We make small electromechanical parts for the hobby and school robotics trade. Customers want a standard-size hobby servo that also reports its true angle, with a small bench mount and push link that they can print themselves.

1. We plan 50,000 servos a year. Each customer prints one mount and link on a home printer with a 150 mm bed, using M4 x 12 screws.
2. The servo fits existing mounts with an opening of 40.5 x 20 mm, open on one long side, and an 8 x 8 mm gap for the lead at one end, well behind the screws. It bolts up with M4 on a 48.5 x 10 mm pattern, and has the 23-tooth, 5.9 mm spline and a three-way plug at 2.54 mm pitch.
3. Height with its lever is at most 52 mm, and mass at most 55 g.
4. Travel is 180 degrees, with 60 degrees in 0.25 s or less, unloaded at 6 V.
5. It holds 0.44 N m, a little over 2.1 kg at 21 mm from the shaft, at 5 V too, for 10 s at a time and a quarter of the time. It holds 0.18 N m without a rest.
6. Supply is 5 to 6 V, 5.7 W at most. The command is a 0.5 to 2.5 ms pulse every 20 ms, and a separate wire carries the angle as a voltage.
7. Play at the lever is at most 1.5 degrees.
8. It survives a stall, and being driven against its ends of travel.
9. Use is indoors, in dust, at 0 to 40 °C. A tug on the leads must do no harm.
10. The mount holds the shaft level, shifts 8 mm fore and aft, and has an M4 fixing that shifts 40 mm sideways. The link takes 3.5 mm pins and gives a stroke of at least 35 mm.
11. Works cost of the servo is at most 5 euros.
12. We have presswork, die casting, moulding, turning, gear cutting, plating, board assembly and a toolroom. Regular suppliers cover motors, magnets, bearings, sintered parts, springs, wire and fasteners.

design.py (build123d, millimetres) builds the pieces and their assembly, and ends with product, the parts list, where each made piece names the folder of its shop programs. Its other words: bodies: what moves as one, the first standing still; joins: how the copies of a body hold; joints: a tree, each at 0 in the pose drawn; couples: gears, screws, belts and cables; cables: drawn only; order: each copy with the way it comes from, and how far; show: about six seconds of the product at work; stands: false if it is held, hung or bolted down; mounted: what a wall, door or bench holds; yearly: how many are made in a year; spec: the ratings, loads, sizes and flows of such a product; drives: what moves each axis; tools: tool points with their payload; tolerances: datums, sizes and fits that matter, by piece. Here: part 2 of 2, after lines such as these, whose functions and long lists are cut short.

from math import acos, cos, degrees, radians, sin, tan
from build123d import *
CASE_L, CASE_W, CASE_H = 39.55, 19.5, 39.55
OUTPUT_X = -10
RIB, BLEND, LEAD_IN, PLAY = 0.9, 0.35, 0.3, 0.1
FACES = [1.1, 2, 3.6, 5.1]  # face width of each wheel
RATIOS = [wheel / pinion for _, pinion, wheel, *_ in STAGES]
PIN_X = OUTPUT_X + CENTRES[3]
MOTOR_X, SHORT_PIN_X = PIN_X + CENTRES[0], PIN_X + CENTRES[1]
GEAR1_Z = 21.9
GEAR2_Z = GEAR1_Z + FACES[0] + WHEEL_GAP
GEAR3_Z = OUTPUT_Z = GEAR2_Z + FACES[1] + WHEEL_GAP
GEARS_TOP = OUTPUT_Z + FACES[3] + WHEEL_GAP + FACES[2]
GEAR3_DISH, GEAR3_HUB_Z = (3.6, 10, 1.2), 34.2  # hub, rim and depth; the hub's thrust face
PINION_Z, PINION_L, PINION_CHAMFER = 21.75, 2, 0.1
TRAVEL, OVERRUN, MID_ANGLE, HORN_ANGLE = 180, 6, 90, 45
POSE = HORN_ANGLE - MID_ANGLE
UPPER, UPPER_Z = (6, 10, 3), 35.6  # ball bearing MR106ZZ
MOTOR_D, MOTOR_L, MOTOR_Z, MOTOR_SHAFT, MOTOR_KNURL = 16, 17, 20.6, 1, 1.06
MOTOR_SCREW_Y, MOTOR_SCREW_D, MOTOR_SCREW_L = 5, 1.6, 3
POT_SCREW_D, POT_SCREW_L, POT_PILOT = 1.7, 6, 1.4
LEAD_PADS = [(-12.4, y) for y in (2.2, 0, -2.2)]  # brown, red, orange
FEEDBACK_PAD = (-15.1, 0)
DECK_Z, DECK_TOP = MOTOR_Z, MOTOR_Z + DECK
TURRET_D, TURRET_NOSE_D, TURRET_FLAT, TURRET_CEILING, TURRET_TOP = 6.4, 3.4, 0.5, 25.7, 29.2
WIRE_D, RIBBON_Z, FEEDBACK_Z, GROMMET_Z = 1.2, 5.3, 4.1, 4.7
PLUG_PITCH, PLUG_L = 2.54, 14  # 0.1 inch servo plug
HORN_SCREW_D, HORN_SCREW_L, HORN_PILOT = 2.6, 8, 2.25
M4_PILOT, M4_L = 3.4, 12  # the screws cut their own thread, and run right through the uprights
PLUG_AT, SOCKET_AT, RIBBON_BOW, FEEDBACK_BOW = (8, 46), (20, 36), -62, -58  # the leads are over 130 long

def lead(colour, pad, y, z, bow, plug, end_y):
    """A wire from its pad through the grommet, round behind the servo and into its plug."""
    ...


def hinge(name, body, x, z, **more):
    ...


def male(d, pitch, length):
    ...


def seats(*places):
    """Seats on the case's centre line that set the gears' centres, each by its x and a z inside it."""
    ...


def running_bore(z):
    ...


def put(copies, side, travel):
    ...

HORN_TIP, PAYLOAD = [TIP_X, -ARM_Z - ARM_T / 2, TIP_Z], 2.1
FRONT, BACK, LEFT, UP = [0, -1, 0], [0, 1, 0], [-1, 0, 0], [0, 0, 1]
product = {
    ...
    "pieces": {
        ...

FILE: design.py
        "Horn screw": {"bought": "flanged cross-head screw for plastics 2.6 x 8, black", "material": "steel", "finish": "blackened steel", "grams": 0.6, "threads": male(HORN_SCREW_D, -1.1, HORN_SCREW_L)},
        "Potentiometer screw": {"bought": f"TAPPING {POT_SCREW_D}x{POT_SCREW_L}"},
        "Motor screw": {"bought": f"ISO7045 M{MOTOR_SCREW_D}x{MOTOR_SCREW_L}"},
        "Mounting screw": {"bought": "knurled socket cap screw M4 x 12, DIN 912, black", "material": "steel", "finish": "blackened steel", "grams": 2.1, "threads": male(4, -0.7, M4_L)},
        "Slot screw": {"bought": "knurled socket cap screw M4 x 12, DIN 912, black", "material": "steel", "finish": "blackened steel", "grams": 2.1, "threads": male(4, 0.7, M4_L)},
        "Washer": {"bought": "plain washer M4, small series, ISO 7092, 4.3 x 8 x 0.5", "material": "steel", "finish": "zinc steel", "grams": 0.15},
        "Spring washer": {"bought": "spring lock washer M4, DIN 7980, square section, 4.1 x 7 x 1.2", "material": "spring steel", "finish": "blackened steel", "grams": 0.2},
        "Nut": {"bought": "ISO4032 M4"},
        "Servo plug": {"bought": "servo plug, 3 crimped sockets at 2.54 mm, keyed, 3 A", "material": "PA6", "finish": "black plastic", "grams": 0.5},
        "Feedback plug": {"bought": "single crimped socket in a 2.54 mm housing, 3 A", "material": "PA6", "finish": "black plastic", "grams": 0.2},
    },
    "tolerances": {
        "Middle case": seats((PIN_X, DECK_Z), (SHORT_PIN_X, TURRET_TOP - 1), (MOTOR_X, DECK_TOP - LEAD_IN)),
        "Top case": seats((PIN_X, GEAR3_HUB_Z + 1), (SHORT_PIN_X, GEARS_TOP + 1)),
        "First gear": running_bore(FACES[0]),
        "Second gear": running_bore(GEARS_TOP - FACES[2] - GEAR2_Z),
        "Third gear": running_bore(FACES[3]),
    },
    "bodies": {
        "frame": ["Frame-1"],
        "output": ["Output gear-1", "Horn-1", "Horn screw-1", "Upper bearing inner-1", "Lower bearing outer-1", "Potentiometer shaft-1"],
        "third gear": ["Third gear-1"],
        "second gear": ["Second gear-1"],
        "first gear": ["First gear-1"],
        "rotor": ["Motor rotor-1", "Motor pinion-1"],
    },
    # The presses are light: they centre their parts, and shoulders, the knurl or the flat hold them
    # The other ring of each bearing, the centre pin and the short pin's upper end are push fits, so top case and gears come off by hand.
    "joins": [
        ["Motor pinion-1", "Motor rotor-1", "press"],
        ["Motor-1", "Control board-1", "solder"],
        ["Potentiometer-1", "Control board-1", "solder"],
        ["Short pin-1", "Middle case-1", "press"],
        ["Lower bearing outer-1", "Output gear-1", "press"],
        ["Potentiometer shaft-1", "Output gear-1", "press"],
        ["Upper bearing outer-1", "Top case-1", "press"],
        ["Label-1", "Top case-1", "glue"],
    ],
    "joints": [
        hinge("output", "output", OUTPUT_X, UPPER_Z, range=[-POSE - TRAVEL / 2, -POSE + TRAVEL / 2]),  # the lug meets its stops OVERRUN further on
        hinge("third gear", "third gear", PIN_X, GEAR3_Z + FACES[3]),
        hinge("second gear", "second gear", SHORT_PIN_X, GEARS_TOP - FACES[2]),
        hinge("first gear", "first gear", PIN_X, GEAR1_Z + FACES[0]),
        hinge("rotor", "rotor", MOTOR_X, MOTOR_Z),
    ],
    "couples": [
        {"follows": "third gear", "drive": "output", "ratio": -RATIOS[3], "between": ["Third gear-1", "Output gear-1"]},
        {"follows": "second gear", "drive": "third gear", "ratio": -RATIOS[2], "between": ["Second gear-1", "Third gear-1"]},
        {"follows": "first gear", "drive": "second gear", "ratio": -RATIOS[1], "between": ["First gear-1", "Second gear-1"]},
        {"follows": "rotor", "drive": "first gear", "ratio": -RATIOS[0], "between": ["Motor pinion-1", "First gear-1"]},
    ],
    # Stall: 4.1 mN m x 241 x 65% (90% a stage) = 0.64 N m at 6 V, 0.53 at 5 V.
    # Unloaded: 12500 rpm, less 8% for the train's drag, / 241 = 60 degrees in 0.21 s.
    # Without a rest the motor bears a third of stall, 0.21 N m at 0.6 W. Like all such servos it has no thermal cut-out.
    # The glass-filled teeth of the last two stages see 54 MPa at their roots at stall, 37 under the payload and 18 at the lasting torque.
    "drives": [{"joint": "output", "by": ["Motor-1", "Motor rotor-1"], "rated": 0.21, "peak": 0.64, "speed": 286, "brake": False}],
    "tools": [{"on": "Horn-1", "at": HORN_TIP, "payload_kg": PAYLOAD}],
    # Supply: 5 to 6 V from the host, 0.95 A at stall, by the red and brown 26 AWG wires to J1. The servo has no fuse of its own.
    # 2.5 V reference, under 1 mA: from the controller U1 to the potentiometer by its outer two legs at J2.
    # Motor: its tags stand in the board at M1, driven by the bridge Q1 to Q4, rated 4 A. U1 switches the upper pair directly, the lower through Q5 and Q6.
    # Potentiometer's wiper: its middle leg to U1, and from J3 by the white wire to the host; its return is the brown wire.
    # Command: the orange wire to U1. There is no brake or stop button: the host cuts the pulses or the supply.
    # Brown, red and orange are one ribbon, drawn as three wires
    "cables": [
        lead("brown", LEAD_PADS[0], WIRE_D, RIBBON_Z, RIBBON_BOW, PLUG_AT, -PLUG_PITCH),
        lead("red", LEAD_PADS[1], 0, RIBBON_Z, RIBBON_BOW, PLUG_AT, 0),
        lead("orange", LEAD_PADS[2], -WIRE_D, RIBBON_Z, RIBBON_BOW, PLUG_AT, PLUG_PITCH),
        lead("white", FEEDBACK_PAD, 0, FEEDBACK_Z, FEEDBACK_BOW, SOCKET_AT, 0),
    ],
    # The leads come with their plugs on, and pass through the grommet before they are soldered; here these are put singly
    "order": [
        {"put": ["Frame-1"]},
        put("Nut-1", LEFT, 35),
        put("Spring washer-1", FRONT, 10),
        put("Slot screw-1", FRONT, 25),
        put("Bracket-1", UP, 20),
        put("Washer-1, Washer-2", UP, 25),
        put("Mounting screw-5, Mounting screw-6", UP, 35),
        {"group": "drive", "steps": [
            {"put": ["Motor-1", "Motor rotor-1"]},
            put("Motor pinion-1", FRONT, 10)]},
        {"group": "output", "steps": [
            {"put": ["Output gear-1"]},
            put("Lower bearing inner-1, Lower bearing outer-1", BACK, 10)]},
        {"group": "top", "steps": [
            {"put": ["Top case-1"]},
            put("Upper bearing inner-1, Upper bearing outer-1", BACK, 20)]},
        {"group": "servo", "steps": [
            {"put": ["Middle case-1"]},
            put("@drive", BACK, 30),
            put("Motor screw-1, Motor screw-2", FRONT, 15),
            put("Potentiometer-1, Potentiometer shaft-1", BACK, 40),
            put("Potentiometer clamp-1", BACK, 20),
            put("Potentiometer screw-1, Potentiometer screw-2", BACK, 25),
            {"put": ["First gear-1"], "path": [[0, GEAR1_Z - PINION_Z - PINION_L - LEAD_IN, 0], [0, 0, CASE_W]]},
            put("Centre pin-1, Short pin-1", FRONT, 20),
            put("Second gear-1", FRONT, 15),
            put("@output", FRONT, 15),  # onto the centred potentiometer, while the clamp behind it is open to an anvil
            put("Third gear-1", FRONT, 20),
            put("Control board-1", BACK, 10),  # over the motor's tags and the potentiometer's legs, which are soldered from outside
            put("Grommet-1", BACK, 12),
            put("@top", FRONT, 25),
            put("Bottom cover-1", BACK, 10),
            put("Case screw-1, Case screw-2, Case screw-3, Case screw-4", BACK, 35),
            put("Label-1", FRONT, 10),
            put("Horn-1", FRONT, 10),
            put("Horn screw-1", FRONT, 15)]},
        put("@servo", UP, 30),
        put("Mounting screw-1, Mounting screw-2, Mounting screw-3, Mounting screw-4", FRONT, 25),
        put("Link-1", FRONT, 20),
        put("Servo plug-1, Feedback plug-1", UP, 10),
    ],
    "show": [
        {"move": {"output": -POSE + TRAVEL / 2}, "seconds": 1.5},
        {"move": {"output": -POSE - TRAVEL / 2}, "seconds": 2},
        {"move": {"output": -POSE + TRAVEL / 4}, "seconds": 1.4},
        {"move": {"output": -POSE}, "seconds": 0.6},
        {"move": {"output": 0}, "seconds": 0.5},
    ],
    "stands": False,
    "mounted": ["Frame-1", "Link-1"],
    "spec": {"grams": 46 + 25 + 17, "volts": 6, "watts": 5.7, "loads": [
        {"joint": "output", "newton_metres": 0.44},
        {"on": "Horn-1", "newtons": 9.81 * PAYLOAD, "way": [0, 0, -1], "at": HORN_TIP}]},
}
